Small furniture workshops cut cabinet parts from full sheets of board. On a panel saw and a separate drill this takes two people and much handling. They need a CNC panel-cutting router that cuts out, grooves and bores nested parts in one clamping. It must hold the parts without clamps and then clear them off the rear end of the table, so that one person can run it for an eight-hour shift in wood dust.

The control cabinet, vacuum pump and dust extractor stand apart and are supplied separately.

The maker builds woodworking machines. It has saws, laser, press brake, welding, painting, lathes and medium-sized mills, and buys long milling by the hour. Foundries, moulders, extruders, heat treaters and dealers in motion parts are within a day's reach.

| Target or limit | Value |
|---|---|
| Sheet | 1,220 x 2,440 x 18 mm, all of it within reach of every tool |
| Tools ready for use | 4 |
| Change from one tool to another | 10 s at most |
| Rapid travel along and across | 50 m/min at least |
| Cutting force | 300 N |
| Error on a cut part | 0.2 mm at most |
| Smallest part held | 0.1 m² |
| Load on the table | 900 N |
| Height of the work above the floor | 700 to 900 mm |
| Free height over the table for loading | 60 mm at least |
| Floor space, all travel included | 4.2 x 3.0 m |
| Room height | 3.0 m |
| Mass without cabinet | 2,200 kg at most |
| Supplies | 380 V three-phase, air at 0.6 MPa |
| Hoses | extractor 100 and 63 mm, vacuum pump 76 mm |
| Volume | 120 a year |
| Cost to build, without cabinet | 9,000 euros |

# The design

**What the sheet and the floor decide**

1. **The bed stands still and a gantry travels.** A moving table sweeps twice its length, 2 x 2.5 m, and overruns the 4.2 m floor. The table is 2,500 x 1,300 mm.

2. **Four spindles, each with its own tool.** A tool changer needs a spindle with a drawbar, a magazine, and a trip to it at every change. Four plain 6 kW spindles suit the cost aim better. At 18,000 rpm each gives 6,000 / 1,885 = 3.2 N m, or 424 N at the edge of a 15 mm cutter, against 300 N needed. One inverter serves all four through contactors.

3. **The head passes in front of the columns.** At 170 mm pitch the outer spindles are 510 mm apart, so the head needs 1,300 + 510 = 1,810 mm of travel; it gets 1,830. Between the uprights, this head would push them 2.5 m apart. With drives about 0.3 m wide outside them, the machine would pass 3.0 m. A 2,320 mm beam that overhangs both columns avoids that.

**Moving half a tonne quickly**

4. **Racks for the long axes.** A 32 mm ball screw 2.9 m long whirls at about 630 rpm; 50 m/min with a 32 mm lead needs 1,560 rpm. A helical pinion that moves 150 mm a turn has no such limit.

5. **The same drive three times.** An 850 W servo of 5.4 N m with a 5:1 gearbox gives 5.4 x 5 / 0.0239 = 1,130 N. I estimate gantry, carriage and Z group at 320, 100 and 130 kg.
   - Along the bed, with the head at one end, the nearer drive moves 160 + 230 x 1,635 / 1,440 = 421 kg. At 2 m/s² that takes 842 N.
   - Across, 230 kg at 2 m/s² takes 460 N, and the cut 300 N.
   - Switches back up the control's soft limits along the bed. From 60 m/min, the two Y drives' peak of 5.6 kN would need 49 mm to stop 550 kg. With the head at one end the nearer drive needs 421 x 0.833² / (2 x 2,800) = 0.052 m even from 50 m/min. So the Y drives are capped at 50 m/min, and the Y switches trip 60 mm before the buffers. They would run past the 50 mm stop blocks, so a 70 mm bar under each block is their target.

6. **A ball screw for the short vertical axis.** The 10 mm lead gives about 2π x 5.4 x 0.9 / 0.01 = 3,050 N, against 1,275 N of weight and 300 N of cut. A spring brake holds the axis when power goes.

7. **Size 25 rails.** At 2 m/s² the worst Y block carries half of 421 kg and two couples: that of the weight, about 0.04 m ahead of the blocks' middle, and that of a mass centre about 0.61 m above the rack. This makes 2,065 + 4,130 x 0.04 / 0.185 + 842 x 0.61 / 0.185 = 5.7 kN, against a rating of 26.5 kN. Y rails and racks lie on the bed's outer sides, below the table, with the rack teeth pointing down out of the dust.

8. **A closed box for the beam.** It is 150 x 250 x 8 mm. With 300 N at mid-span between columns 1,650 mm apart it bends 300 x 1,650³ / (48 x 210,000 x 23.4 x 10⁶) = 0.006 mm.

**Straight seats on a welded frame**

9. **Welded tube, with seats cast in resin.** A 3.2 m iron casting needs a pattern, and its long faces would still have to be milled. Long milling of bed and beam would be paid by the hour. Instead, steel-filled epoxy is cast 5 mm thick against a levelled master, with a shoulder for each rail and rack. The threads sit in the steel below.

**Choosing one tool of four**

10. **Air cylinders, not four servo axes.** One Z axis carries four slides. A 50 mm cylinder presses the chosen slide down with 1,963 mm² x 0.6 = 1,178 N until a stop screw meets an alloy-steel anvil, so air pressure does not set the depth. Idle tools hang 98 mm higher. A piloted check valve keeps a raised slide up if a tube bursts.

**Holding, sucking and clearing**

11. **Six vacuum zones.** Each has a grooved phenolic plate and its own valve, so an uncovered zone can be shut. The 18 mm spoilboard passes the suction and takes the cutter. Cast seats on seven bearers carry the plates.

12. **A brush shoe on each spindle, and a gate on each hose.** Only the working shoe draws air. A hand lever frees the shoe for a cutter change.

13. **The gantry clears the table.** Two guided cylinders lower a 1,300 mm acetal blade to 4 mm above the spoilboard. The gantry then drives the parts over a rear deck with rollers, so no extra axis is needed.

**Cables and hoses**

14. The gantry's lines come from a plug box through a chain beside the bed, and those of the head go on through a second one behind the beam. The servos' motor and encoder cables lie in separate layers. The spindle hoses hang straight and fold between their ribs. A mast on the beam's far end carries the extraction hose.

**How the pieces are made**

- Frame tubes: sawn square, welded in jigs and stress-relieved. Their threads are cut after that.
- Steel brackets, flanges and covers: laser-cut, and folded where they need it, with no tooling to pay off. The long panels have 6.5 mm holes for M5 to take up the weldment's pitch error.
- Head plates: aluminium tooling plate, milled mostly from one face. Rails lie against one flank of shallow grooves.
- Small steel blocks: milled in two grips. Those that stop the gantry then get a sawn bar welded on, before they are zinc-plated.
- Zone plates: routed. PVC pipes: sawn, and the risers also turned to a lead-in.
- Bought: rails, racks, gearboxes, servos, ball screw, spindles, cylinders, valves, chains and oiler.

**Order of assembly**

1. Weld, drill, paint and level the bed; cast its seats.
2. Cement the vacuum lines, screw down the zone plates and push in their ports. The ports seal on O-rings, so a plate lifts off again.
3. Fit the bed's panels, then the Y rails, racks and stops.
4. Bolt on the uprights and fit their rack drives. Add the beam, square it, then ream and dowel the flanges.
5. Fit the beam's rails and rack, then the carriage and its drive. Slotted plates set the backlash of all three drives.
6. Fit Z rails, screw, motor and plate, then the four stations.
7. Add hose holder, valves, board, oiler, pusher, chains, covers and mast.
8. Home the axes, skim the spoilboard and measure the tools.

For service, the pump oils the twelve main blocks and the ball nut. Racks and the sixteen selector blocks are greased by hand.

**Check against the brief**

- Sheet: met across, where every tool reaches 10 mm past the table's edges at the buffers. Lengthwise to be tested: the rear switch, which trips 60 mm before the buffers, stops the tools about 40 mm short of the table's end. A sheet laid 13 mm in from the front edge then has 6 mm to spare for the tools at its rear and 7 mm for the lowered blade at its front. The masses are estimates and 60 mm leaves only 8 mm, or 0.01 s, for switch and drive to react, so the stop has to be measured.
- Four tools: met.
- Tool change: to be tested. A slide moves in 98 / 150 = 0.65 s; the rest is one spindle running down and the next running up on the shared inverter.
- Rapids: to be tested. 50 m/min needs 1,667 motor rpm, above the rated point of 850 / 5.4 = 157 rad/s, or 1,500 rpm. The servo's torque curve must show 842 x 0.0239 / 5 = 4.0 N m there, or the gearbox ratio must fall.
- Cutting force: met, with 424 N at the largest cutter.
- Part error: to be tested. The beam's bending is small; uprights, guides and backlash add to it. The racks are drawn with 0.15 mm of backlash, which leaves 0.05 mm for all else, so it must be set closer.
- Smallest part: to be tested, as it depends on leakage through the spoilboard.
- Table load: met. All 900 N in the middle of one bearer's 400 mm span bends it 0.004 mm. On a 275 mm square of plate between bearers, 14 mm thick under its grooves, it makes 900 x 275 / 4 / (275 x 14² / 6) = 7 N/mm²; phenolic laminate bears about 100.
- Work height: met, 808 mm at the spoilboard.
- Free height: met, 79 mm under the raised blade.
- Floor: met by the machine alone, 3.70 x 2.64 m with all travel; with its guard, to be worked out. Height: met, 2.69 m.
- Mass: met by estimate, 1,850 kg.
- Supplies: met, with 380 V spindles and cylinders sized for 0.6 MPa; the cabinet must make the servos' 200 V. Hoses: met, with 100, 63 and 76 mm spigots.
- Clearing to the rear: to be tested. The blade stops about 38 mm before the deck's rear edge, so parts shorter than about 76 mm may stay on the deck. Its flat part must end sooner to shed them.
- Eight-hour duty in dust, with one person loading and running it: to be tested.
- Volume: 120 a year suits these processes, which need jigs but no moulds or patterns.
- Cost: not costed; all parts and work must be priced against the 9,000 euros. Plain spindles, one inverter, air-driven slides, cast seats and one common rack drive serve it.

Not safe enough yet, and to be put right before release (the model lacks any fence or light barriers):
- Nothing keeps a person out of the gantry's way. A fence or light barriers that stop the drives must do so; whether they fit on the 4.2 x 3.0 m floor has to be worked out.

Also open, and to be changed before release:
- At 2 m/s² one Y block of each pair can already be lifted. Only the friction of its screws then holds it against the upper flank of its groove. A stop at the drive's peak lifts it with 2,800 x 0.61 / 0.185 + 4,130 x 0.04 / 0.185 - 2,065 = 8.1 kN and may shift it by the groove's 0.2 mm play, which would cost the gantry its squareness. The side plates need wedges or set screws that press each block against that flank and hold this load.

design.py (build123d, millimetres) builds the pieces and their assembly, and ends with product, the parts list, where each made piece names the folder of its shop programs. Its other words: bodies: what moves as one, the first standing still; joins: how the copies of a body hold; joints: a tree, each at 0 in the pose drawn; stops: copies that meet at the end of a range; loops: pins that close a linkage; couples: gears, screws, belts and cables; cables: drawn only; order: each copy with the way it comes from, and how far; show: about six seconds of the product at work; carries: the load of its use; yearly: how many are made in a year; spec: the ratings, loads, sizes and flows of such a product; drives: what moves each axis; tools: tool points with their payload; tolerances: datums, sizes and fits that matter, by piece. Part 1 of 6:

FILE: design.py
"""Four-spindle CNC nesting router for 1220 x 2440 boards, without its separate control cabinet.

x runs along the bed from its front (the machine's Y axis), y across it (the X axis), z up from the floor.
"""

import math
from contextlib import contextmanager
from functools import partial

from build123d import *


UP, DOWN, FRONT, REAR, NEAR, FAR = (0, 0, 1), (0, 0, -1), (-1, 0, 0), (1, 0, 0), (0, -1, 0), (0, 1, 0)
SIDES = ((-1, NEAR, "near"), (1, FAR, "far"))
LOW = (Align.CENTER, Align.CENTER, Align.MIN)
HIGH = (Align.CENTER, Align.CENTER, Align.MAX)
STANDING = (Align.CENTER, Align.MIN, Align.MIN)
REACHING = (Align.MIN, Align.CENTER, Align.MIN)


def both(*values):
    return sorted(sign * v for v in values for sign in (-1, 1))


def row(count, pitch, middle=0):
    return [middle + (k - (count - 1) / 2) * pitch for k in range(count)]


def grid(xs, ys):
    return [(x, y) for x in xs for y in ys]


def ring(circle, angles=(45, 135, 225, 315)):
    return [(circle / 2 * math.cos(math.radians(a)), circle / 2 * math.sin(math.radians(a))) for a in angles]


def around(centres, pattern):
    return [(x + u, y + v) for x, y in centres for u, v in pattern]


# ---------------------------------------------------------------- sizes: stock and fasteners
SHEET, HEAVY_SHEET, BRACKET, RIB = 2, 3, 5, 10
GRIND = 0.5  # taken off each flange
PLATE = 15 - GRIND
# No mill here takes the welded bed or beam. Their seats are cast in steel-filled epoxy against a levelled master, and take up the tubes' bow
PAD, SEAT_T, SHOULDER = 10, 5, 3  # the welded pad holds the threads; rail or rack is laid against the seat's shoulder
RAIL_SINK, SEAT_PLAY = 2, 0.2
CLEARANCE = {3: 3.4, 4: 4.5, 5: 5.5, 6: 6.6, 8: 9, 10: 11, 12: 13.5}
COUNTERBORE = {4: 8, 6: 11, 8: 15}
PITCH = {3: 0.5, 4: 0.7, 5: 0.8, 6: 1, 8: 1.25, 12: 1.75, 20: 2.5}
CAP_HEAD = {3: (5.5, 2.5), 4: (7, 3), 5: (8.5, 4), 6: (10, 5), 8: (13, 6), 12: (18, 10)}  # ISO 4762: head, key
BUTTON_HEAD = {4: (7.6, 2.2, 2.5), 5: (9.5, 2.75, 3), 6: (10.5, 3.3, 4)}  # ISO 7380: head, height, key
NUT = {6: (10, 5.2), 8: (13, 6.8), 10: (16, 8.4), 20: (30, 18)}  # ISO 4032: flats, height
WASHER = {5: (5.3, 10, 1), 6: (6.4, 12, 1.6), 8: (8.4, 16, 1.6), 12: (13, 24, 2.5)}  # ISO 7089: bore, outside, thickness
CLINCH = {4: (5.4, 7.9, 2), 5: (6.4, 8.7, 2), 6: (8.7, 11, 4)}  # self-clinching nuts: hole, body, height
DOWEL, DOWEL_L = 10, 28  # ISO 2338
LEAD_IN = 0.5
LINING, LIP = 2, 3  # wall and overlap of grommets and edge trim

# ---------------------------------------------------------------- sizes: bed (tubes are width, height, wall)
BED_L, BED_Y, BED_TOP, SILL_Z = 3200, 705, 690, 130
SIDE_BEAM, SILL, LEG, BEARER = (100, 200, 8), (100, 100, 6), (160, 160, 8), (75, 75, 6)
POST, CROSS = (160, 100, 6), (80, 120, 6)
SIDE_L, SIDE_Y, SPAN = BED_L - 8, BED_Y - SIDE_BEAM[0] / 2, 2 * (BED_Y - SIDE_BEAM[0])
SIDE_Z, POST_Z = BED_TOP - SIDE_BEAM[1] / 2, SILL_Z + SILL[1]
POST_H = BED_TOP - SIDE_BEAM[1] - POST_Z
POST_XS = row(5, 760, BED_L / 2)
LEG_XS, LEG_Y = POST_XS[::2], BED_Y - LEG[1] / 2
CROSS_XS = [POST_XS[0], *row(8, 400, 1740)]
SOLE_Z, SOLE_T, TOE, TOE_H, TOE_TOP, TOE_GAP = 38, 20, 95, 92, 30, 108
LEG_Z, MOUNT_OUT, MOUNT_THREAD = SOLE_Z + SOLE_T, 130, 20
BEARER_X, BEARER_L = 300, 2840
TABLE_SEAT_W = 50  # a seat on each bearer, cast in one setting with those of the Y rails
VENT_HOLE = 7

# ---------------------------------------------------------------- sizes: vacuum table
TABLE_Z, TABLE_T, ZONE_W = BED_TOP + BEARER[1] + SEAT_T, 20, 650
ZONES = {"Front": (320, 1140, (550, 1030)), "Middle": (1140, 1830, (1245, 1665)), "Rear": (1830, 2820, (2010, 2610))}  # from, to, ports
ZONE_SEAM = 0.5
GROOVE, GROOVE_DEEP, GROOVE_PITCH, GROOVE_MARGIN = 6, 6, 60, 25
CORD_H, SPOILBOARD = 8, 18  # the board squeezes the foam cord by a quarter
WORK_Z = TABLE_Z + TABLE_T + SPOILBOARD
GROOVE_YS, TABLE_SCREW_YS, TABLE_SINK, TABLE_SINK_D = row(11, 55), both(137.5), 12, 13
GROOVE_XS = {zone: [x for x in range(ports[0] % GROOVE_PITCH, end - GROOVE_MARGIN, GROOVE_PITCH) if x > start + GROOVE_MARGIN] for zone, (start, end, ports) in ZONES.items()}
TABLE_SCREW_XS = {zone: [xs[k] + GROOVE_PITCH / 2 for k in (0, len(xs) // 2 - 1, -2)] for zone, xs in GROOVE_XS.items()}
SPOILBOARD_SCREW_YS = both(ZONE_W / 2 - 20)  # sunk nylon screws hold the spoilboard when the vacuum is off
EDGE_BEARER_YS, DRILLED_BEARER_YS = both(ZONE_W - BEARER[0] / 2), both(*[ZONE_W / 2 + y for y in TABLE_SCREW_YS])
PORT_D, PORT_T, PORT_SINK, PORT_NECK, PORT_BORE = 70, 9.5, 10, 20, 35
PIPE, PIPE_WALL, SOCKET, FITTING = 50, 3, 25, 55
PORT_NECK_D = PIPE - 2 * PIPE_WALL - 0.4  # slides into the riser, so that a zone plate lifts off with its ports
PORT_RING, PORT_GROOVE, PORT_RING_Z = (40, 2), (40.8, 2.7), -12  # O-ring, squeezed by a fifth
MANIFOLD, MANIFOLD_X, MANIFOLD_L = (120, 120, 4), 760, 2400
PIPE_Z = POST_Z + MANIFOLD[1] / 2
NIPPLE_L, ZONE_VALVE_L, MAIN, MAIN_L = 50, 120, 76, 100
ZONE_VALVE_Y = MANIFOLD[0] / 2 + NIPPLE_L - SOCKET + ZONE_VALVE_L / 2
ZONE_VALVE_PLUG = (80, 0, -40)
BRANCH_Y = ZONE_VALVE_Y + ZONE_VALVE_L / 2 - SOCKET
PIPE_STOP = FITTING - SOCKET  # from a fitting's middle to the pipe's end
RISER_L, RISER_BORE = TABLE_Z + TABLE_T - PORT_SINK - 1 - PIPE_Z - PIPE_STOP, PIPE - 2 * PIPE_WALL
RISER_LEAD, RISER_LEAD_ANGLE, RISER_EDGE = 4, 15, 0.5  # lead-in for the port's O-ring, with both edges rounded, to ISO 3601-2
RISER_MOUTH = RISER_BORE + 2 * RISER_LEAD * math.tan(math.radians(RISER_LEAD_ANGLE))

# ---------------------------------------------------------------- sizes: bed panels
PANEL_HOLE = 6.5  # for M5 in the long sheets, wide enough for the pitch of the threads in the welded bed and beam
SKIRT_L, SKIRT_Z, SKIRT_H = 3164, 225, 299
SKIRT_TOP_SCREWS, SKIRT_LOW_Z = grid(row(9, 392), [514]), 335
SKIRT_SCREWS = around([(0, -SKIRT_Z)], SKIRT_TOP_SCREWS + grid([x - BED_L / 2 for x in POST_XS], [SKIRT_LOW_Z]))
PANEL_SCREW_ZS = (270, 450)
PANEL_SCREWS = grid(both(SIDE_Y), [z - SILL_Z for z in PANEL_SCREW_ZS])
DECK_SCREW_XS = (50, 250)
LEDGE, LEDGE_X = (2900, 50), BEARER_X - HEAVY_SHEET
LEDGE_Y, LEDGE_SCREW_XS = BED_Y - LEDGE[1] / 2, row(6, 500, BED_L / 2) + [BED_L - DECK_SCREW_XS[0]]
FASCIA_H, FASCIA_RETURN = 540, 20
FASCIA_NOTCH = (410, 305, 440)  # half width at the top and at the floor, height of the floor
FASCIA_BLADE = (52, 135, 30)  # half width, height where it starts to narrow, height of its tip
FASCIA_SCREWS = grid(both(680), (30, 510)) + grid(both(130), (30, 405))
REAR_KNEE_Z, DECK_Z, DECK_X, DECK_RAMP = 705, WORK_Z - 4, ZONES["Rear"][1] + 1, (20, 5)  # cut parts slide from the spoilboard over the rear deck
DECK = [(BED_L + SHEET, REAR_KNEE_Z), (BEARER_X + BEARER_L + 2 * SHEET, DECK_Z), (DECK_X + DECK_RAMP[0], DECK_Z), (DECK_X, DECK_Z - DECK_RAMP[1])]
DECK_SIDE_Z, DECK_SIDE_SCREWS, DECK_LIFT = 697, grid((2870, 3090), [BED_TOP + BEARER[1] / 2]), 40
ROLLER, ROLLER_AXLE, ROLLER_Z, ROLLER_XS, ROLLER_WINDOW = (28, 25), 4, 22, row(3, 120), (24, 29)  # they stand 2 out of the deck
TRACK, TRACK_X, TRACK_SCREWS = (290, 30, 27), 2990, grid(both(60), [0])
TRACKS = grid([TRACK_X], both(DRILLED_BEARER_YS[-1]))
BEARER_SCREWS = {6: grid(sum(TABLE_SCREW_XS.values(), []), [0]), 5: around([(TRACK_X, 0)], TRACK_SCREWS)}

# ---------------------------------------------------------------- sizes: guides and rack drives
# Profile rails: rail width, height, waist, screw, hole, counterbore, its depth; block height, gap, width, length, steel length, hole square, thread depth, height of the nipple
RAIL_25 = dict(w=23, h=22, waist=16.6, screw=6, hole=7, head=11, sink=9, top=40, gap=5.5, wide=48, long=84, steel=58, square=35, deep=8, nipple=33)
RAIL_15 = dict(w=15, h=15, waist=11, screw=4, hole=4.5, head=7.5, sink=5.3, top=28, gap=4.3, wide=34, long=61.4, steel=39.4, square=26, deep=5)
RAIL_PITCH, OIL_NIPPLE = 60, (7, 8)
BLOCK_25, BLOCK_15 = (grid(both(r["square"] / 2), both(r["square"] / 2)) for r in (RAIL_25, RAIL_15))
Y_RAIL_L, X_RAIL_L, Z_RAIL_L, SELECTOR_RAIL_L = 3176, 2300, 540, 400
RAIL_HOLES = {length: row((length - 16) // RAIL_PITCH + 1, RAIL_PITCH) for length in (Y_RAIL_L, X_RAIL_L, Z_RAIL_L, SELECTOR_RAIL_L)}
MODULE, TEETH, TOOTH_PITCH, BACKLASH = 1.5, 30, 5, 0.15  # helical, 150 mm a turn
HELIX = math.acos(math.pi * MODULE / TOOTH_PITCH)
FLANK = math.atan(math.tan(math.radians(20)) / math.cos(HELIX))
PINION_R = TEETH * TOOTH_PITCH / (2 * math.pi)
RACK_W, RACK_BACK, RACK_HOLE_Y, RACK_SINK = 22, 20.5, 11, 9
Y_RACK_L, X_RACK_L = 2980, 1920
RACK_HOLES = {length: row(length // 125 + 1, 125) for length in (Y_RACK_L, X_RACK_L)}
PINION_W, PINION_HUB, PINION_TOP, PINION_BORE, SET_SCREW_Z, SET_SCREW_L = 20, 42, 50, 20, 36, 8
KEY, KEY_L, KEY_Z, KEY_SEAT = 6, 28, 30, 6.5  # DIN 6885
END_WASHER, END_WASHER_Z, OUTPUT_L = (28, 3), 8, 58  # a screw in the shaft's end draws the pinion onto its shoulder, against the thrust of the helix
DRIVE_RISE, DRIVE_PLATE, DRIVE_SHIFT = RAIL_25["top"] + PLATE, (180, 96, 12), 4
DRIVE_SCREWS = grid(both(78), both(28))
GEARBOX_Z, GEARBOX_L, GEARBOX_PILOT, GEARBOX_SCREWS, GEARBOX_SINK = DRIVE_RISE + DRIVE_PLATE[2], 100, 60, ring(75), 6.5
SERVO_FLANGE, SERVO_PILOT, SERVO_RECESS, SERVO_SCREWS, SERVO_EAR = 130, 110, 6, ring(145), 12  # 130 mm servo flange
SERVO_L, BRAKE_SERVO_L, SERVO_SHAFT, SERVO_SHAFT_L = 137, 173, 19, 40
HUB_SCREW_OUT, HUB_SCREW_Z = 15, GEARBOX_L - 17  # screws of the clamping hubs
SERVO_PLUG_OUT, POWER_PLUG_Z, ENCODER_PLUG_BACK = 85, 85, 13
STOP, STOP_SCREWS, STOP_SINK, BUFFER = (50, 54, 42), grid(both(12), both(16)), 9, (40, 25)
STRIKER_W, STRIKER_H, SENSING_GAP = 30, 50, 2

# ---------------------------------------------------------------- sizes: Y axis and uprights
Y_SEAT, Y_RAIL_X, Y_RAIL_Z, Y_RACK_Z = BED_Y + PAD + SEAT_T, 1605, 640, 587.5
Y_PAD_W, Y_PAD_Z = 75, 620
Y_PAD_SCREWS = grid(RAIL_HOLES[Y_RAIL_L], [Y_RAIL_Z - Y_PAD_Z]) + grid(RACK_HOLES[Y_RACK_L], [Y_RACK_Z + RACK_HOLE_Y - Y_PAD_Z])
Y_SHOULDER = (Y_RACK_Z + RACK_BACK - Y_PAD_Z, Y_RAIL_Z - RAIL_25["w"] / 2 - Y_PAD_Z)  # between the rack's back and the rail
Y_BLOCK_XS, Y_DRIVE_X, Y_DRIVE_Z = (1800, 1985), 1885, Y_RACK_Z - PINION_R
Y_STOP_OUT, Y_STOP_Z, Y_STRIKER_OUT, Y_STRIKER = 1555, 553, 55, (20, 40, 46)
Y_BUFFER_GAP = Y_STOP_OUT - STOP[0] / 2 - BUFFER[1] - Y_STRIKER_OUT
Y_RANGE = [BED_L / 2 + gap - Y_DRIVE_X for gap in both(Y_BUFFER_GAP)]
SIDE_PLATE_X, SIDE_PLATE_L, SIDE_PLATE_T, SIDE_PLATE_Z = 1750, 350, 20, 465
Y_GROOVE_Z = Y_RAIL_Z - SEAT_PLAY / 2  # the blocks lie in a groove, whose upper flank carries the gantry
SIDE_PLATE_Y = Y_SEAT + DRIVE_RISE  # its outer face
PINION_WINDOW, HOME_THREAD, HOME_L, Y_OVERRUN = 62, 12, 50, 60  # at each end a sensor sees its target this far before the buffer is met
Y_TARGET = (70, 16, 20)  # a bar under the stop block, which reaches on below the buffer and clears the striker
HOME_XS, HOME_Y = row(2, 2 * (Y_STRIKER_OUT + BUFFER[1] + Y_OVERRUN + STOP[0] - Y_TARGET[0]), Y_DRIVE_X), BED_Y + STOP[2] + SENSING_GAP
HOME_Z = Y_STOP_Z - (STOP[1] + Y_TARGET[1]) / 2
FOOT_Z, FOOT_T, FOOT_Y, FOOT_W = 676, 15, 720, 210  # 8 mm fillet welds under the foot clear the blocks and their screws
FOOT_RIB, FOOT_RIB_XS, FLARE, FLARE_GAP = (130, 85), (1757, 2085), (28, 100), 96
COLUMN, COLUMN_Y, COLUMN_Z = (150, 150, 8), 825, FOOT_Z + FOOT_T
FLANGE, FLANGE_SCREWS, FLANGE_DOWELS = (160, 250), grid(both(55), both(102)), grid([0], both(102))
CABLE_WAY, FOOT_WAY_Y = 104, COLUMN_Y + 12  # in the foot it lies clear of the side plate's weld
COVER_X, COVER_L, COVER_Y, COVER_W, COVER_Z, COVER_BEVEL, COVER_SLOPE, COVER_TOP_T = 1940, 390, 716, 312, 385, 48, 45, 3
COVER_NOTCH, COVER_SLOT, COVER_SLOTS = (35, 506), (56, 8), grid(row(3, 70), row(7, 28, 130))
COVER_SCREWS = [(1800, 800), (1800, 915), (2088, 915)]

# ---------------------------------------------------------------- sizes: beam and X axis
BEAM, BEAM_L, BEAM_Z, X_SEAT = (150, 250, 8), 2314, 1190, 1910
BEAM_FRONT = X_SEAT + SEAT_T + PAD
BEAM_X, BEAM_BACK, BEAM_LOW, BEAM_TOP = BEAM_FRONT + BEAM[0] / 2, BEAM_FRONT + BEAM[0], BEAM_Z - BEAM[1] / 2, BEAM_Z + BEAM[1] / 2
COLUMN_H = BEAM_LOW - 2 * PLATE - COLUMN_Z
DIAPHRAGM_YS, DIAPHRAGM_HOLE, DIAPHRAGM_T, DIAPHRAGM_PLAY, PLUG_WELD = both(300, 900), 80, 12, 1, 11
X_RAIL_ZS, X_PAD = [BEAM_Z + z for z in both(94)], (-14, 21)  # the pads' edges, from their line of screws
X_RAIL_SHOULDER, X_RACK_SHOULDER = RAIL_25["w"] / 2, RACK_BACK - RACK_HOLE_Y
HEAD_Y, X_STROKE = 85, 1830  # each of the four tools crosses the whole table
X_RANGE = [end - HEAD_Y for end in both(X_STROKE / 2)]
X_RACK_X, X_DRIVE_Y = 1965, 120  # the drive stands off the carriage's middle
X_DRIVE_X, X_RACK_Z = X_RACK_X + PINION_R, BEAM_TOP + PAD + SEAT_T
X_STRIKER_L, X_STRIKER_SCREW_YS, X_OIL_WAY_YS = 320, both(125), both(60)
DOG_YS, DOG_OUT, DOG_L, DOG_HEAD = both(88), 41, 25, 4  # steel dogs trip the limit switches just before the buffers
X_STOP_Y = X_STROKE / 2 + X_STRIKER_L / 2 + BUFFER[1] + STOP[0] / 2
SWITCH, SWITCH_Y, SWITCH_Z, SWITCH_SCREWS, SWITCH_HOLE_Y = (80, 26, 22), 1000, 1146, grid(both(25), [0]), 1068
SERVICE_Z, SERVICE_HOLE_Y, SERVICE_HOLE, LEAD_HOLE = 1103, 715, 36, 11  # under the chain tray
BEAM_WAY_Z = 1236  # where the cables leave the beam for the X chain
HUB, HUB_Y, HUB_SCREWS, HUB_SOCKETS = (100, 30, 18), 600, grid(both(44), [0]), grid(row(6, 13), both(7))
PUSHER_VALVE_Y, PUSHER_VALVE_SCREWS, PUSHER_VALVE_OUTLETS = 280, grid(both(26), [0]), grid(both(14), [-6])

# ---------------------------------------------------------------- sizes: carriage and Z axis
CARRIAGE, CARRIAGE_X, CARRIAGE_Z = (500, 625, 30), X_SEAT - RAIL_25["top"], 1045
CARRIAGE_FACE, CHANNEL, X_BLOCK_YS, CARRIAGE_SINK = CARRIAGE_X - CARRIAGE[2], (140, 19), both(170), 12
X_BLOCK_SCREWS = around(grid(X_BLOCK_YS, [z - CARRIAGE_Z for z in X_RAIL_ZS]), BLOCK_25)
X_STRIKER_SCREWS = grid(X_STRIKER_SCREW_YS, [BEAM_Z - CARRIAGE_Z])
DRIVE_SHELF, DRIVE_SHELF_SCREW_YS = (180, 210, 20), (-30, 15, 85)
DRIVE_SHELF_Z = X_RACK_Z + DRIVE_RISE - DRIVE_SHELF[2]
DRIVE_SHELF_SCREWS = grid([-X_DRIVE_Y - y for y in DRIVE_SHELF_SCREW_YS], [DRIVE_SHELF_Z + DRIVE_SHELF[2] / 2 - CARRIAGE_Z])
GUARD, GUARD_TAB, GUARD_SCREWS = (78, 92, 39), 60, grid(both(18), [DRIVE_SHELF[2] / 2])  # keeps fingers from the X pinion's mesh
SHELF, SHELF_X, SHELF_Z, SHELF_SINK = (357, CARRIAGE[0], 20), 1760, CARRIAGE_Z + CARRIAGE[1], 9
SHELF_TOP, SHELF_SCREW_YS, SHELF_DOWEL_YS = SHELF_Z + SHELF[2], both(100, 205), both(160)
SHELF_SCREWS, SHELF_DOWELS = (grid([CARRIAGE_X - CARRIAGE[2] / 2 - SHELF_X], ys) for ys in (SHELF_SCREW_YS, SHELF_DOWEL_YS))
KNEE, KNEE_TIP, KNEE_Y, KNEE_TOP_HOLES, KNEE_FRONT_HOLES = (110, 200, 20), (12, 28), 240, (30, 80), (-40, -100)
KNEE_TOP_SCREWS = grid([CARRIAGE_X - SHELF_X + x for x in KNEE_TOP_HOLES], both(KNEE_Y))
KNEE_FRONT_SCREWS = grid(both(KNEE_Y), [CARRIAGE[1] + z for z in KNEE_FRONT_HOLES])
Z_RANGE, Z_SEAT, Z_RAIL_YS, Z_RAIL_Z, Z_BLOCK_ZS = [-24, 190], CARRIAGE_FACE + RAIL_SINK, both(170), 1323, (1132, 1348)
Z_STOP, Z_STOP_SCREWS, Z_STOP_YS, Z_BUFFER = (30, 50, 34), grid([0], both(15)), both(225), (30, 20)
Z_STRIKER, Z_STRIKER_Z, Z_STRIKER_SCREWS = (30, 60, 35), 1240, grid([0], both(15))
Z_STOP_ZS = [Z_STRIKER_Z + end + out for end, out in zip(Z_RANGE, both(Z_STRIKER[1] / 2 + Z_BUFFER[1] + Z_STOP[0] / 2))]
Z_SWITCH_Y, Z_OVERRUNS = -129, (7, 5)  # at the bottom and at the top a switch sees a block's steel this far before the buffer is met
Z_SWITCH_ZS = [z + end + way * (RAIL_25["steel"] / 2 - overrun) for z, end, way, overrun in zip(Z_BLOCK_ZS, Z_RANGE, both(1), Z_OVERRUNS)]
SCREW_X, SCREW_D, SCREW_LEAD, JOURNAL, SCREW_END = 1829, 25, 10, 20, 17
BALL_NUT, BALL_NUT_FLANGE, BALL_NUT_SCREWS, BALL_NUT_Z = 40, 12, ring(51, (45, 90, 135, 225, 270, 315)), 1200  # DIN 69051 nut
BALL_NUT_D, BALL_NUT_OIL_ANGLE = 62, 247.5  # the flange, and the oil port in its rim
NUT_HOUSING, NUT_HOUSING_SCREWS = (53, 130, 50), grid(both(56), (12, 38))  # it finds its place on the screw before it is tightened
SUPPORT_PILOT, SUPPORT_NECK, SUPPORT_D, SUPPORT_T, SUPPORT_SCREWS = 57, 30, 85, 22, ring(70)  # FK20 bearing unit
SCREW_L = SHELF_TOP - SUPPORT_NECK - CARRIAGE_Z
FOOT_BEARING, FOOT_FLOAT = (JOURNAL, 42, 12), 1  # bearing 6004, free to slide in its seat as the screw warms
SCREW_FOOT, SCREW_FOOT_YS, SCREW_FOOT_DOWEL_YS = (66, 240, 20), both(85), both(105)
MOTOR_SEAT_H, COUPLING_Z, COUPLING_L, KEY_WINDOW = 110, 38, 60, 60
COUPLING_HUB_ZS = (10, COUPLING_L - 10)
Z_PLATE, Z_PLATE_X, Z_PLATE_Z, Z_PLATE_SINK, Z_NUT_SINK = (650, 415, 20), Z_SEAT - RAIL_25["top"], 990, 7, 9
Z_FACE, Z_PLATE_TOP = Z_PLATE_X - Z_PLATE[2], Z_PLATE_Z + Z_PLATE[1]
Z_BLOCK_SCREWS = around(grid(Z_RAIL_YS, [z - Z_PLATE_Z for z in Z_BLOCK_ZS]), BLOCK_25)
Z_NUT_SCREWS = around([(0, BALL_NUT_Z - Z_PLATE_Z)], NUT_HOUSING_SCREWS)

# ---------------------------------------------------------------- sizes: the four spindle stations
STATION_PITCH = 170
STATIONS = row(4, STATION_PITCH)
SELECTOR_RAIL_YS, SELECTOR_BLOCK_ZS, SELECTOR_STROKE = both(48), (1025, 1215), 98  # the stop screw lands 2 before the piston
SELECTOR_SEAT = Z_FACE + RAIL_SINK
SLIDE, SLIDE_X, SLIDE_Z, SLIDE_SINK = (164, 334, 15), SELECTOR_SEAT - RAIL_15["top"], 940, 7.5
SLIDE_SCREWS = around(grid(SELECTOR_RAIL_YS, [z - SLIDE_Z for z in SELECTOR_BLOCK_ZS]), BLOCK_15)
ADAPTER, ADAPTER_SCREWS, ADAPTER_DOWELS, ADAPTER_SINK = (SLIDE[0], 240, 15), grid(both(71), (20, 125, 220)), [(-71, 45), (71, 195)], 9
SPINDLE, SPINDLE_Z, SPINDLE_SCREWS = (103, 120, 225), 935, grid(both(40), (30, 110, 190))
SPINDLE_X = SLIDE_X - SLIDE[2] - ADAPTER[2] - SPINDLE[0] / 2
NOSE, NOSE_L, SPINDLE_CAP, SPINDLE_GLAND = 80, 40, 45, (30, 42)
SHAFT_END, COLLET_FACE, TOOL_TIP = -66, -75, -120  # below the spindle's body; ER32 collet, M40 x 1.5 nut
CUTTERS = ((6, 6), (8, 8), (10, 10), (15, 10))  # cutting diameter, shank
CYLINDER_X, CYLINDER_W, CYLINDER_L, CYLINDER_CAP, CYLINDER_COLLAR = 1720, 65, 206, 33, 40  # ISO 15552, 50 x 100
CYLINDER_SCREWS, ROD_OUT, ROD_THREAD = grid(both(23.25), both(23.25)), 37, 16
CYLINDER_PORT_ZS = (CYLINDER_CAP / 2, CYLINDER_L - CYLINDER_CAP / 2)
REED_ZS = (52, 152)
CYLINDER_BRACKET, BRACKET_SCREWS = (120, 76, 20), grid([Z_PLATE_X - Z_PLATE[2] / 2 - CYLINDER_X], row(3, 26))
CYLINDER_Z = Z_PLATE_TOP + CYLINDER_BRACKET[2]
LUG, LUG_NOSE, LUG_Z = (76, 60, 16), 18, SLIDE_Z + SLIDE[1]
LUG_SCREWS, STOP_SCREW_X, STOP_SCREW_L = grid([SLIDE_X - SLIDE[2] / 2 - CYLINDER_X], both(20)), 48, 50
ANVIL, ANVIL_Z, ANVIL_SCREWS, ANVIL_SINK = (44, 30, 23), 1232, grid(both(12), [0]), 9
G_QUARTER, G_EIGHTH = 13.16, 9.73
ELBOW_RISE, ELBOW_REACH, TEE_L, TEE_BRANCH = 13, 22, 30, 18
PILOT_RISE = 28  # a check valve shuts the air in under a piston until the upper port has pressure, so that a burst tube drops nothing

# ---------------------------------------------------------------- sizes: dust shoes, hose holder, housing, mast
SHOE_D, SHOE_Z, SHOE_H, SHOE_REACH, SHOE_DUCT, SHOE_NOSE, SHOE_NOSE_W = 156, 866, 54, 150, 98, 208, 104
SHOE_FLOOR = [(-SHOE_NOSE, SHOE_DUCT - SHEET), (-SHOE_NOSE, 78), (-SHOE_D / 2 - 4, 0), (SHOE_D, 0)]
SHOE_ROOF = [(SHOE_D, SHOE_H), (-55, SHOE_H), (-95, SHOE_DUCT), (-SHOE_NOSE, SHOE_DUCT)]
COLLAR_WALL, COLLAR_SLIT, COLLAR_T, BRUSH = 8, 3, SPINDLE_Z - SHOE_Z - SHOE_H, (150, 6, 48)
SHOE_EAR_YS, LEVER_AT, LEVER_STUD, LEVER_L = (-40, 12), (60, 8), 50, 45  # a hand lever frees the shoe for a cutter change
HOSE, SPIGOT_WALL, SPIGOT_L = 100, 2, 35
HOLDER_X, HOLDER_Z, HOLDER_TOP, HOLDER_W, HOLDER_LIP, HOLDER_LEG_X = 1575, 1930, 2032, 640, 24, 1672
GATE_X, GATE_STROKE, GATE_DISC, GATE_NOSE, GATE_L, GATE_PORT_ZS = 1635, 50, (108, 6), 22, 125, (9, 116)
GATE_LIFT = GATE_STROKE - 2  # the disc lands before the piston
GATE_Z, GATE_HUB, GATE_ROD, GATE_PITCH = HOLDER_TOP + HEAVY_SHEET, (24, 16), 10, 1.25
LID_SCREW_YS, LID_SCREW_IN = row(5, 150), 16
LID_SCREWS = grid((LID_SCREW_IN, SHELF_X - HOLDER_X - LID_SCREW_IN), LID_SCREW_YS)
BULKHEAD_SCREWS = grid(both(25, STATION_PITCH), [SHELF[2] / 2])
BRACE, BRACE_YS, BRACE_SCREW_X = (80, 200), both(238), 62  # gussets behind the bulkhead
LANE_Z, LANE = 1872, (104, 70, 10)  # cable windows between the stations
OUTLET_X, OUTLET_Z, HOSE_PORT = 1698, (HOLDER_Z + HOLDER_TOP) / 2, HOSE - 4 * SPIGOT_WALL
HOUSING = [(1, 365), (130, 365), (300, 315), (300, 240), (360, 240), (360, 1)]  # side outline, from the shelf's front lower edge
HOUSING_SCREWS = grid((40, 235, 330), [SHELF[2] / 2])
PANE, PANE_AT, PANE_SCREWS, PANE_LAP = (126, 116, 3), (228, 118), grid(both(55), both(50)), 16
GROMMET_HOLE, SIDE_GROMMET, ROOF_GROMMETS = 30, (182, 255), grid([45], both(STATION_PITCH))
TRUNK_Y, TRUNK_Z, TRUNK_NOTCH = 20, 1765, (44, 150, 10)
LAMP_AT, LAMP_THREAD = (330, -165), 16
ISLAND_AT, ISLAND_SCREWS, ISLAND_YS, ISLAND_TOP = (245, 150), grid(both(25), both(84)), row(8, 19), 65
OILER_AT, OILER_H, OILER_SCREWS, OIL_WAY_AT = (240, -165), 110, grid(both(58), [0]), (145, -100)
OILER_INLET, OILER_OUTLETS, FILLER_THREAD, FILLER_HOSE = (10, -25), grid([-58], row(3, 14, 14)), 16, 14
ROOF_SLOPE = math.atan2(HOUSING[1][1] - HOUSING[2][1], HOUSING[2][0] - HOUSING[1][0])
FILLER_AT = Pos(HOUSING[1][0], OILER_AT[1] + OILER_INLET[1], HOUSING[1][1]) * Rot(0, math.degrees(ROOF_SLOPE), 0) * Pos(140, 0)  # the oiler is filled from the roof
DISTRIBUTOR, OIL_PORT_PITCH, OIL_PORT_OUT, OIL_WINDOW = (20, 12), 12, 22, 22
OIL_PORTS = {outlets: row(outlets + 1, OIL_PORT_PITCH) for outlets in (4, 5)}  # the first is the inlet
DISTRIBUTOR_SCREWS = {outlets: grid(both(ports[-1] + OIL_PORT_PITCH), [0]) for outlets, ports in OIL_PORTS.items()}
Y_OIL_AT, X_OIL_AT, Z_OIL_AT, Z_OIL_WAY = (2045, 490), (-120, 1450), (65, 1370), (135, 1560)
BOARD, BOARD_AT, BOARD_SCREWS, STANDOFF = (90, 146, 1.6), (58, 153), grid(both(40), both(68)) + [(0, 0)], 12
BOARD_PLUGS = {"trunk": (33, -40), "valves": (33, 48), "lamp": (-22, 64), "oiler": (20, 64), "home": (0, 64), "limit": (-20, -64)}
REED_PLUGS = grid([-37], row(8, 12))
MAST_TUBE, MAST_WALL, MAST_GAP, MAST_X, MAST_Y, MAST_TOP, MAST_BEND, MAST_ARM = 25, 2, 110, 2065, 1210, 2510, 90, 995
MAST_FOOT, MAST_SCREWS = [(1935, 1090), (2070, 1090), (2145, 1165), (2145, 1235), (1985, 1235), (1935, 1160)], grid(row(2, 80, BEAM_X), (1106, 1140))
RING, RING_ZS, RING_YS = (180, 3, 40), row(3, 475, 1825), (270, 820)
RING_OFF = math.sqrt(((RING[0] + MAST_TUBE) / 2) ** 2 - (MAST_GAP / 2) ** 2)

# ---------------------------------------------------------------- sizes: sheet pusher
HOOD, HOOD_X, HOOD_Z, HOOD_MOUTH = (80, 2 * ZONE_W, 75), 1955, 895, (46, 760)
FUNNEL, FUNNEL_W, FUNNEL_OUTLET = (430, 290, 75), 66, 63  # half base, half top, height; the outlet points to the rear, under the beam
HOOD_TOP, FUNNEL_OUTLET_Z = HOOD_Z + HOOD[2], (FUNNEL[2] - SHEET) / 2
PUSHER_YS, PUSHER_STROKE, PUSHER_ARM_W, PUSHER_ARM_DROP = both(480), 75, 80, 30
GUIDE_BODY, GUIDE_GAP, GUIDE_FOOT_Z = (112, 38 + PUSHER_STROKE, 48), 22, HOOD_TOP - PUSHER_ARM_DROP + BRACKET
GUIDE_Z, GUIDE_PORT_ZS, GUIDE_REEDS = GUIDE_FOOT_Z + GUIDE_GAP + GUIDE_BODY[1] / 2, both(GUIDE_BODY[1] / 2 - 10), grid([45], both(28))
GUIDE_SCREWS, GUIDE_PLATE_SCREWS = grid(both(21), both(26)), grid([0], both(22))
HANGER, HANGER_Z = (80, 140, 20), 980
HANGER_SCREWS, HANGER_SINK = grid(both(22), [SERVICE_Z - HANGER_Z]), 10
PUSHER_X = BEAM_BACK + HANGER[2] + GUIDE_BODY[2] / 2
BLADE, BLADE_SCREWS, BLADE_SLOT = (HOOD[1], 58, 6), grid(row(7, 200), [42]), (8, 6)  # on the hood's rear wall, so that the hood follows over the cleared board
BLADE_Z = WORK_Z + PUSHER_STROKE + 4  # lowered, it clears the spoilboard by 4

# ---------------------------------------------------------------- sizes: cable chains and connectors
LINK, LINK_H, LINK_INSIDE, LINK_W, LINK_PIN = 66, 50, 100, 120, 16
CHAIN_LIFT, CHAIN_BASE, CHAIN_SCREW_OUT, CHAIN_SCREW_YS = 30, 6, 50, both(55)
CLAMP, CLAMP_PLIES, CLAMP_BAR, CLAMP_SLEEVE = (99, 42, 5), 3, (16, 126, BRACKET), (10, 2.35, 40)  # at each end a bar squeezes a pack of rubber onto the cables
X_TRAY, X_TRAY_Z, X_TRAY_LIP, X_TRAY_SCREWS = (185, 2240, 48), 1130, 30, grid(row(6, 420), [39])
X_CHAIN_X, X_CHAIN_START, X_CHAIN_END, X_LINKS, X_LINK_TURN, X_CAMBER = 2185, -134, -110, 24, 26, 3.5
CHAIN_ARM, CHAIN_ARM_X, CHAIN_ARM_XS = (230, 50), 2025, (15, 50)
Y_TRAY, Y_TRAY_X, Y_TRAY_Z, Y_TRAY_ARM_XS = (144, 1800, 40), 100, 55, (350, 1040, 1730)
Y_CHAIN_Y, Y_CHAIN_START, Y_CHAIN_END, Y_CHAIN_TOP, Y_LINKS, Y_LINK_TURN = 875, 1605, 1880, 373, 29, 30
TRAY_ARM_W, TRAY_ARM_SCREW_ZS, TRAY_FOOT_Y, TRAY_FOOT_H = 70, (160, 200), 962, 14
TOW_W, TOW_SCREWS = 60, grid(both(16), [482])
BOX_L, BOX_H, BOX_LID, BOX_LID_Z, BOX_LID_LAP = 200, 250, (190, 190), 143, 22  # the lid is bedded on sealing tape
BOX_LID_SCREWS = grid(both(84), row(3, 84)) + grid([0], both(84))
CHAIN_ENTRY, SIDE_ENTRY, SIDE_ENTRY_Z, SIDE_ENTRY_XS = (102, 32), (72, 16), 62, row(7, 9)  # cut-outs for the cable entry plates
ENTRY_T, ENTRY_LAP = 10, (14, 9)
ENTRY_SCREWS = {cut: grid(both(cut[0] / 2 + 8), both(cut[1] / 2 + 1)) for cut in (CHAIN_ENTRY, SIDE_ENTRY)}
SOCKET_ZS, SOCKET_CUT, SOCKET_SCREWS, SOCKET_DEEP, AIR_INLET_Z = row(4, 53, 111.5), (82, 35), grid(both(51.5), both(16)), 22, 231  # 16B panel housings
POWER_CONTACTS, SIGNAL_CONTACTS = (grid(row(8, 8), both(8)), 4), (grid(row(12, 5), row(6, 5)), 1.6)
SPLITTER_L, SPLITTER_YS = 22, both(6)
BOX_X, BOX_NEAR = Y_TRAY_X + Y_TRAY[1], Y_CHAIN_Y - Y_TRAY[0] / 2
SPINDLE_CABLE, MOTOR_CABLE, ENCODER_CABLE, SIGNAL_CABLE, VALVE_LEAD, SENSOR_LEAD, AIR_MAIN, AIR_TUBE, OIL_TUBE = 11, 8, 6, 9, 5, 3, 8, 6, 4
EARTH_WIRE, TAG_T, TAG_L, TAG_RISE, LOCK_WASHER = 5, 1, 24, 3.5, (11, 2.3, 0.7)
BED_EARTH_X, BOX_EARTH_AT, BEAM_EARTH_Y, SHELF_EARTH_AT = BOX_X - BOX_L / 2 + SIDE_ENTRY_XS[-1], (1750, 240), 840, (190, -45)
CHAIN_LAYERS = both(7)
CHAIN_LANES = {  # place across the chain, lower cable, upper cable
    "near Y": (-43, MOTOR_CABLE, ENCODER_CABLE), "gantry": (-34, ENCODER_CABLE, AIR_TUBE), "earth": (-26, EARTH_WIRE, EARTH_WIRE),
    "X": (-17, MOTOR_CABLE, ENCODER_CABLE), "head": (-6, SIGNAL_CABLE, AIR_MAIN), "Z": (5, MOTOR_CABLE, ENCODER_CABLE),
    "even spindles": (17, SPINDLE_CABLE, SPINDLE_CABLE), "odd spindles": (31, SPINDLE_CABLE, SPINDLE_CABLE), "far Y": (43, MOTOR_CABLE, ENCODER_CABLE)}
CHAIN_COLUMNS = {lane: u for lane, (u, *_) in CHAIN_LANES.items()}
SIDE_BORES = [((x, 0), VALVE_LEAD) for x in SIDE_ENTRY_XS]
CHAIN_BORES = [((-u, v), d) for u, *cables in CHAIN_LANES.values() for v, d in zip(CHAIN_LAYERS, cables)]


# ---------------------------------------------------------------- modelling helpers
def at(x=0, y=0, z=0, up=UP, along=None):
    """A place whose z points along up. On an upright face its y points to the sky."""
    along = along or (REAR if up[2] else Vector(UP).cross(Vector(up)))
    return Location(Plane((x, y, z), along, up))


def holes(face, points, d, depth):
    with Locations(*[face * Pos(x, y) for x, y in points]):
        Cylinder(d / 2, depth, align=HIGH, mode=Mode.SUBTRACT)


def sunk_holes(face, points, size, depth, sink):
    holes(face, points, CLEARANCE[size], depth)
    holes(face, points, COUNTERBORE[size], sink)


def seat(face, d, depth):
    """A bore with its lead-in."""
    with Locations(face):
        Cylinder(d / 2, depth, align=HIGH, mode=Mode.SUBTRACT)
        Cone(d / 2, d / 2 + LEAD_IN, LEAD_IN, align=HIGH, mode=Mode.SUBTRACT)


def rounds(*steps, place=Location(), mode=Mode.ADD):
    """Cylinders on one axis, each as (diameter, from, to)."""
    for d, start, end in steps:
        with Locations(place * Pos(0, 0, start)):
            Cylinder(d / 2, end - start, align=LOW, mode=mode)


def bores(*steps, place=Location()):
    rounds(*steps, place=place, mode=Mode.SUBTRACT)


def box_section(w, h, wall):
    with BuildSketch() as section:
        RectangleRounded(w, h, 2 * wall)
        RectangleRounded(w - 2 * wall, h - 2 * wall, wall, mode=Mode.SUBTRACT)
    return section.sketch


def folded(corners, t):
    """The section of a sheet that lies to the left of a line of corners, bent with an inside radius of t."""
    line = [Vector(c) for c in corners]
    ways = [(b - a).normalized() for a, b in zip(line, line[1:])]
    lefts = [Vector(-w.Y, w.X) for w in ways]
    other = [p + (a + b) * (t / (1 + a.dot(b))) for p, a, b in zip(line, lefts[:1] + lefts, lefts + lefts[-1:])]
    with BuildSketch() as section:
        Polygon(*line, *other[::-1], align=None)
        for k in range(1, len(line) - 1):
            outer, inner = (line[k], other[k]) if ways[k - 1].cross(ways[k]).Z > 0 else (other[k], line[k])
            fillet(section.vertices().sort_by_distance(inner)[0], t)
            fillet(section.vertices().sort_by_distance(outer)[0], 2 * t)
    return section.sketch


def pipe(d, wall, length):
    with BuildPart() as part:
        Cylinder(d / 2, length, align=LOW)
        Hole(d / 2 - wall)
    return part.part


def dowel_holes(face, points):
    """Blind, and ending in the drill's point."""
    depth = DOWEL_L / 2 + 2
    holes(face, points, DOWEL, depth)
    with Locations(*[face * Pos(x, y, -depth) for x, y in points]):
        Cone(0, DOWEL / 2, 0.3 * DOWEL, align=HIGH, mode=Mode.SUBTRACT)


def rail_grooves(face, xs, size, length):
    with Locations(*[face * Pos(x, 0, -RAIL_SINK) for x in xs]):
        Box(size["w"] + SEAT_PLAY, length, RAIL_SINK, align=STANDING, mode=Mode.SUBTRACT)


def gusset(width, height):
    with BuildPart() as part:
        with BuildSketch():
            Polygon((0, 0), (width, 0), (width, RIB / 2), (RIB / 2, height), (0, height), align=None)
        extrude(amount=RIB / 2, both=True)
    return part.part


# ---------------------------------------------------------------- bed frame
def make_sole():
    with BuildPart() as part:
        with BuildSketch():
            with Locations((0, -TOE / 2)):
                RectangleRounded(LEG[0], LEG[1] + TOE, 2 * LEG[2])
        extrude(amount=SOLE_T)
        holes(at(z=SOLE_T), [(0, -MOUNT_OUT)], MOUNT_THREAD, SOLE_T)
    return part.part


def make_leg():
    with BuildPart() as part:
        extrude(box_section(*LEG), SILL_Z - LEG_Z)
    return part.part


def make_toe():
    with BuildPart() as part:
        with BuildSketch():
            with BuildLine():
                Polyline((TOE_TOP, TOE_H), (0, TOE_H), (0, 0), (TOE, 0))
                RadiusArc((TOE, 0), (TOE_TOP, TOE_H), -1.1 * TOE_H)
            make_face()
        extrude(amount=RIB / 2, both=True)
    return part.part


def make_near_sill():
    with BuildPart() as part:
        extrude(Plane.YZ * box_section(*SILL), SIDE_L / 2, both=True)
    return part.part


def make_far_sill():
    with BuildPart() as part:
        add(make_near_sill())
        holes(at(0, SILL[0] / 2, -SILL_Z - SILL[1] / 2, FAR), grid([BED_L / 2 - x for x in Y_TRAY_ARM_XS], TRAY_ARM_SCREW_ZS), 6, SILL[2])
        holes(at(0, SILL[0] / 2, 0, FAR), [(BED_L / 2 - BED_EARTH_X, 0)], 6, SILL[2])
    return part.part


def cross_tube(section):
    with BuildPart() as part:
        extrude(Plane.XZ * box_section(*section), SPAN / 2, both=True)
        holes(at(z=-section[1] / 2, up=DOWN), [(0, 0)], VENT_HOLE, section[2])
    return part.part


def make_tie():
    return cross_tube(SILL)


def make_cross_member():
    return cross_tube(CROSS)


def make_post():
    w, h, wall = POST
    with BuildPart() as part:
        extrude(box_section(*POST), POST_H)
        holes(at(0, -h / 2, -POST_Z, NEAR), [(0, SKIRT_LOW_Z)], 5, wall)
        for face in (at(-w / 2, 0, -POST_Z, FRONT), at(w / 2, 0, -POST_Z, REAR)):
            holes(face, grid([0], PANEL_SCREW_ZS), 5, wall)
    return part.part


def make_side_beam():
    w, h, wall = SIDE_BEAM
    outside = at(0, -w / 2, -SIDE_Z, NEAR)
    with BuildPart() as part:
        extrude(Plane.YZ * box_section(*SIDE_BEAM), SIDE_L / 2, both=True)
        holes(outside, SKIRT_TOP_SCREWS, 5, wall)
        holes(outside, around(grid(both(Y_STOP_OUT), [Y_STOP_Z]), STOP_SCREWS), 8, wall)
        holes(at(z=h / 2), grid(both(*{abs(BED_L / 2 - x) for x in (*DECK_SCREW_XS, *LEDGE_SCREW_XS)}), [SIDE_Y - LEDGE_Y]), 5, wall)
    return part.part


def make_plain_bearer():
    with BuildPart() as part:
        extrude(Plane.YZ * box_section(*BEARER), BEARER_L)
    return part.part


def make_edge_bearer():
    w, h, wall = BEARER
    with BuildPart() as part:
        add(make_plain_bearer())
        holes(at(-BEARER_X, -w / 2, -BED_TOP - h / 2, NEAR), DECK_SIDE_SCREWS, 5, wall)
    return part.part


def make_drilled_bearer():
    top = at(-BEARER_X, 0, BEARER[1] / 2)
    with BuildPart() as part:
        add(make_plain_bearer())
        for d, screws in BEARER_SCREWS.items():
            holes(top, screws, d, BEARER[2])
    return part.part


def make_table_seat():
    with BuildPart() as part:
        Box(BEARER_L, TABLE_SEAT_W, SEAT_T, align=REACHING)
    return part.part


def make_cored_table_seat():
    with BuildPart() as part:
        add(make_table_seat())
        for d, screws in BEARER_SCREWS.items():
            holes(at(-BEARER_X, 0, SEAT_T), screws, CLEARANCE[d], SEAT_T)
    return part.part


def make_bearer_cap():
    with BuildPart() as part:
        Box(2 * ZONE_W, TABLE_Z - BED_TOP - 1, HEAVY_SHEET, align=STANDING)
        fillet(part.edges().filter_by(Axis.Z).group_by(Axis.Y)[-1], 2 * BEARER[2])
    return part.part


def welded_pad(length, edges, screws):
    with BuildPart() as part:
        with Locations((0, edges[0])):
            Box(length, edges[1] - edges[0], PAD, align=STANDING)
        holes(at(z=PAD), screws, 6, PAD)
    return part.part


def cast_seat(length, edges, shoulder, screws):
    with BuildPart() as part:
        for (start, end), high in ((edges, SEAT_T), (shoulder, SEAT_T + SHOULDER)):
            with Locations((0, start)):
                Box(length, end - start, high, align=STANDING)
        holes(at(z=SEAT_T), screws, CLEARANCE[6], SEAT_T)
    return part.part


def make_y_pad():
    return welded_pad(Y_RAIL_L, both(Y_PAD_W / 2), Y_PAD_SCREWS)


def make_y_seat():
    return cast_seat(Y_RAIL_L, both(Y_PAD_W / 2), Y_SHOULDER, Y_PAD_SCREWS)


def buffer_block(size, screws):
    length, _, high = size
    with BuildPart() as part:
        Box(*size, align=LOW)
        fillet(part.edges().filter_by(Axis.Z), 3)
        sunk_holes(at(z=high), screws, 8, high, STOP_SINK)
        holes(at(length / 2, up=REAR), [(0, high / 2)], 8, 22)
    return part.part


def make_stop_block():
    return buffer_block(STOP, STOP_SCREWS)


def make_switch_target():
    with BuildPart() as part:
        Box(*Y_TARGET, align=LOW)
    return part.part


# ---------------------------------------------------------------- vacuum table and pipes
def zone_plate(zone):
    start, end, ports = ZONES[zone]
    lines = [x - start for x in GROOVE_XS[zone]]
    across = GROOVE_YS[1] - GROOVE_YS[0]
    top = at(-start, 0, TABLE_T)
    with BuildPart() as part:
        Box(end - start - ZONE_SEAM, ZONE_W - ZONE_SEAM, TABLE_T, align=REACHING)
        holes(top, grid(ports, [0]), PIPE + 0.4, TABLE_T)
        holes(top, grid(ports, [0]), PORT_D + 0.4, PORT_SINK)
        holes(top, grid(TABLE_SCREW_XS[zone], TABLE_SCREW_YS), CLEARANCE[6], TABLE_T)
        holes(top, grid(TABLE_SCREW_XS[zone], TABLE_SCREW_YS), TABLE_SINK_D, TABLE_SINK)
        holes(top, grid(TABLE_SCREW_XS[zone], SPOILBOARD_SCREW_YS), 6, 14)
        with BuildSketch(Plane.XY.offset(TABLE_T)):
            with Locations(((lines[0] + lines[-1]) / 2, 0)):
                RectangleRounded(lines[-1] - lines[0] + GROOVE, 2 * GROOVE_YS[-1] + GROOVE, GROOVE / 2)
                with GridLocations(GROOVE_PITCH, across, len(lines) - 1, len(GROOVE_YS) - 1):
                    Rectangle(GROOVE_PITCH - GROOVE, across - GROOVE, mode=Mode.SUBTRACT)
        extrude(amount=-GROOVE_DEEP, mode=Mode.SUBTRACT)
    return part.part


def make_front_zone_plate():
    return zone_plate("Front")


def make_middle_zone_plate():
    return zone_plate("Middle")


def make_rear_zone_plate():
    return zone_plate("Rear")

def make_vacuum_port():
    with BuildPart() as part:
        rounds((PORT_NECK_D, -PORT_NECK, 0), (PORT_D, 0, PORT_T))
        chamfer(part.edges().sort_by(Axis.Z)[0], 1)
        Hole(PORT_BORE / 2)
        with Locations((0, 0, PORT_RING_Z - PORT_GROOVE[1] / 2)):
            add(pipe(PIPE, (PIPE - PORT_GROOVE[0]) / 2, PORT_GROOVE[1]), mode=Mode.SUBTRACT)
        with BuildSketch(Plane.XY.offset(PORT_SINK - GROOVE_DEEP)):  # the table's grooves run on into the bore
            Rectangle(2 * PORT_D, GROOVE)
            Rectangle(GROOVE, 2 * PORT_D)
        extrude(amount=PORT_T, mode=Mode.SUBTRACT)
    return part.part


def make_manifold():
    w, h, wall = MANIFOLD
    with BuildPart() as part:
        extrude(Plane.YZ * box_section(*MANIFOLD), MANIFOLD_L)
        holes(at(-MANIFOLD_X, -w / 2, 0, NEAR), [(ports[1], 0) for _, _, ports in ZONES.values()], PIPE - 2 * PIPE_WALL, w)
    return part.part


def make_manifold_cap():
    with BuildPart() as part:
        with BuildSketch():
            RectangleRounded(*MANIFOLD[:2], 2 * MANIFOLD[2])
        extrude(amount=HEAVY_SHEET)
    return part.part


def make_manifold_outlet_cap():
    with BuildPart() as part:
        add(make_manifold_cap())
        Hole(MAIN / 2 - PIPE_WALL)
    return part.part


def make_vacuum_main():
    return pipe(MAIN, PIPE_WALL, MAIN_L)


def make_manifold_nipple():
    return pipe(PIPE, PIPE_WALL, NIPPLE_L)


def make_branch_pipe():
    return pipe(PIPE, PIPE_WALL, ZONE_W / 2 - PIPE_STOP - BRANCH_Y)


def make_riser_pipe():
    lead_in = (RISER_MOUTH / 2, RISER_L), (RISER_BORE / 2, RISER_L - RISER_LEAD)
    with BuildPart() as part:
        with BuildSketch(Plane.XZ) as wall:
            Polygon((RISER_BORE / 2, 0), (PIPE / 2, 0), (PIPE / 2, RISER_L), *lead_in, align=None)
            fillet([wall.vertices().sort_by_distance(corner)[0] for corner in lead_in], RISER_EDGE)
        revolve(axis=Axis.Z)
    return part.part


def zone_pipe(zone):
    first, second = ZONES[zone][2]
    return pipe(PIPE, PIPE_WALL, second - first - 2 * PIPE_STOP)


def make_front_zone_pipe():
    return zone_pipe("Front")


def make_middle_zone_pipe():
    return zone_pipe("Middle")


def make_rear_zone_pipe():
    return zone_pipe("Rear")


# ---------------------------------------------------------------- bed panels
def make_side_skirt():
    with BuildPart() as part:
        Box(SKIRT_L, SKIRT_H, SHEET, align=STANDING)
        fillet(part.edges().filter_by(Axis.Z), 3)
        holes(at(z=SHEET), SKIRT_SCREWS, PANEL_HOLE, SHEET)
    return part.part


def make_front_panel():
    high = BED_TOP - SILL_Z
    with BuildPart() as part:
        extrude(Plane.XZ * folded([(0, 0), (0, high), (BEARER_X - HEAVY_SHEET - 1, high)], SHEET), BED_Y, both=True)
        holes(at(-SHEET, up=FRONT), PANEL_SCREWS, PANEL_HOLE, SHEET)
        holes(at(-SHEET, up=FRONT), FASCIA_SCREWS, CLINCH[4][0], SHEET)
        holes(at(z=high + SHEET), grid(DECK_SCREW_XS, both(LEDGE_Y)), PANEL_HOLE, SHEET)
    return part.part


def make_ledge_strip():
    with BuildPart() as part:
        Box(*LEDGE, SHEET, align=REACHING)
        fillet(part.edges().filter_by(Axis.Z), 3)
        holes(at(-LEDGE_X, 0, SHEET), grid(LEDGE_SCREW_XS, [0]), PANEL_HOLE, SHEET)
    return part.part


def make_fascia():
    half, back = BED_Y + SHEET + 0.5, FASCIA_RETURN - SHEET
    mouth, floor, floor_z = FASCIA_NOTCH
    blade, shoulder_z, tip_z = FASCIA_BLADE
    with BuildPart() as part:
        extrude(folded([(back, -half), (0, -half), (0, half), (back, half)], SHEET), FASCIA_H)
        with BuildSketch(Plane.YZ):
            with BuildLine():
                Polyline((blade, shoulder_z), (blade, floor_z), (floor, floor_z), (mouth, FASCIA_H), (0, FASCIA_H), (0, tip_z))
                TangentArc((blade, shoulder_z), (0, tip_z), tangent=(0, -1))
            make_face()
            mirror(about=Plane.YZ)
        extrude(amount=SHEET, both=True, mode=Mode.SUBTRACT)
        holes(at(-SHEET, up=FRONT), PANEL_SCREWS, PANEL_HOLE, SHEET)
        holes(at(-SHEET, up=FRONT), FASCIA_SCREWS, CLEARANCE[4], SHEET)
    return part.part


def make_rear_panel():
    line = around([(-BED_L, -SILL_Z)], [(BED_L + SHEET, SILL_Z), *DECK, (DECK_X, TABLE_Z)])  # its front lip stands on the table pads
    with BuildPart() as part:
        extrude(Plane.XZ * folded(line, SHEET), ZONE_W, both=True)
        Box(SHEET, 2 * BED_Y, BED_TOP - SILL_Z, align=REACHING)
        holes(at(SHEET, up=REAR), PANEL_SCREWS, PANEL_HOLE, SHEET)
        with BuildSketch(Plane.YZ):
            with Locations((0, PIPE_Z - SILL_Z - DECK_LIFT / 2)):  # round the vacuum main, with room to lift the deck over the rollers
                SlotCenterToCenter(DECK_LIFT, MAIN + 6, rotation=90)
        extrude(amount=SHEET, mode=Mode.SUBTRACT)
        with BuildSketch(Plane.XY.offset(DECK_Z - SILL_Z)):
            with Locations(*around(TRACKS, grid([x - BED_L for x in ROLLER_XS], [0]))):
                RectangleRounded(*ROLLER_WINDOW, SHEET)
        extrude(amount=-SHEET, mode=Mode.SUBTRACT)
    return part.part


def make_deck_side():
    with BuildPart() as part:
        with BuildSketch() as outline:
            Polygon(*around([(-DECK_X, -DECK_SIDE_Z)], [(BED_L + SHEET, DECK_SIDE_Z), *DECK, (DECK_X, DECK_SIDE_Z)]), align=None)
            fillet(outline.vertices(), 2 * SHEET)
        extrude(amount=SHEET)
        holes(at(-DECK_X, -DECK_SIDE_Z, SHEET), DECK_SIDE_SCREWS, CLEARANCE[5], SHEET)
    return part.part


# ---------------------------------------------------------------- chain trays and connector box
def make_tray_arm():
    with BuildPart() as part:
        line = [(0, TRAY_ARM_SCREW_ZS[1] + 15 - Y_TRAY_Z), (0, -BRACKET), (TRAY_FOOT_Y + 16 - BED_Y, -BRACKET)]
        extrude(Plane.YZ * folded(line, BRACKET), TRAY_ARM_W / 2, both=True)
        holes(at(0, BRACKET, -Y_TRAY_Z, FAR), grid([0], TRAY_ARM_SCREW_ZS), CLEARANCE[6], BRACKET)
        holes(at(), [(0, TRAY_FOOT_Y - BED_Y)], CLEARANCE[10], BRACKET)
    return part.part


def make_y_tray():
    w, length, h = Y_TRAY
    with BuildPart() as part:
        extrude(Plane.YZ * folded([(-w / 2, h), (-w / 2, 0), (w / 2, 0), (w / 2, h)], HEAVY_SHEET), length)
        holes(at(-Y_TRAY_X, 0, HEAVY_SHEET), grid([Y_CHAIN_START + CHAIN_SCREW_OUT], CHAIN_SCREW_YS), CLINCH[5][0], HEAVY_SHEET)
    return part.part


def make_connector_hood():
    half, high = Y_TRAY[0] / 2, BOX_H - Y_TRAY[2]
    side = at(0, half, BOX_LID_Z - Y_TRAY[2], FAR)
    with BuildPart() as part:
        extrude(Plane.YZ * folded([(half, 0), (half, high), (-half, high)], SHEET), BOX_L / 2, both=True)
        with BuildSketch(Plane(side)):
            RectangleRounded(BOX_LID[0] - 2 * BOX_LID_LAP, BOX_LID[1] - 2 * BOX_LID_LAP, 10)
        extrude(amount=-SHEET, mode=Mode.SUBTRACT)
        holes(side, BOX_LID_SCREWS, CLINCH[4][0], SHEET)
    return part.part


def make_connector_lid():
    with BuildPart() as part:
        with BuildSketch():
            RectangleRounded(*BOX_LID, 6)
        extrude(amount=SHEET)
        holes(at(z=SHEET), BOX_LID_SCREWS, CLEARANCE[4], SHEET)
    return part.part


def entry_cut(face, cut):
    with BuildSketch(Plane(face)) as opening:
        RectangleRounded(*cut, 3)
    extrude(opening.sketch, -SHEET, mode=Mode.SUBTRACT)
    holes(face, ENTRY_SCREWS[cut], CLINCH[4][0], SHEET)
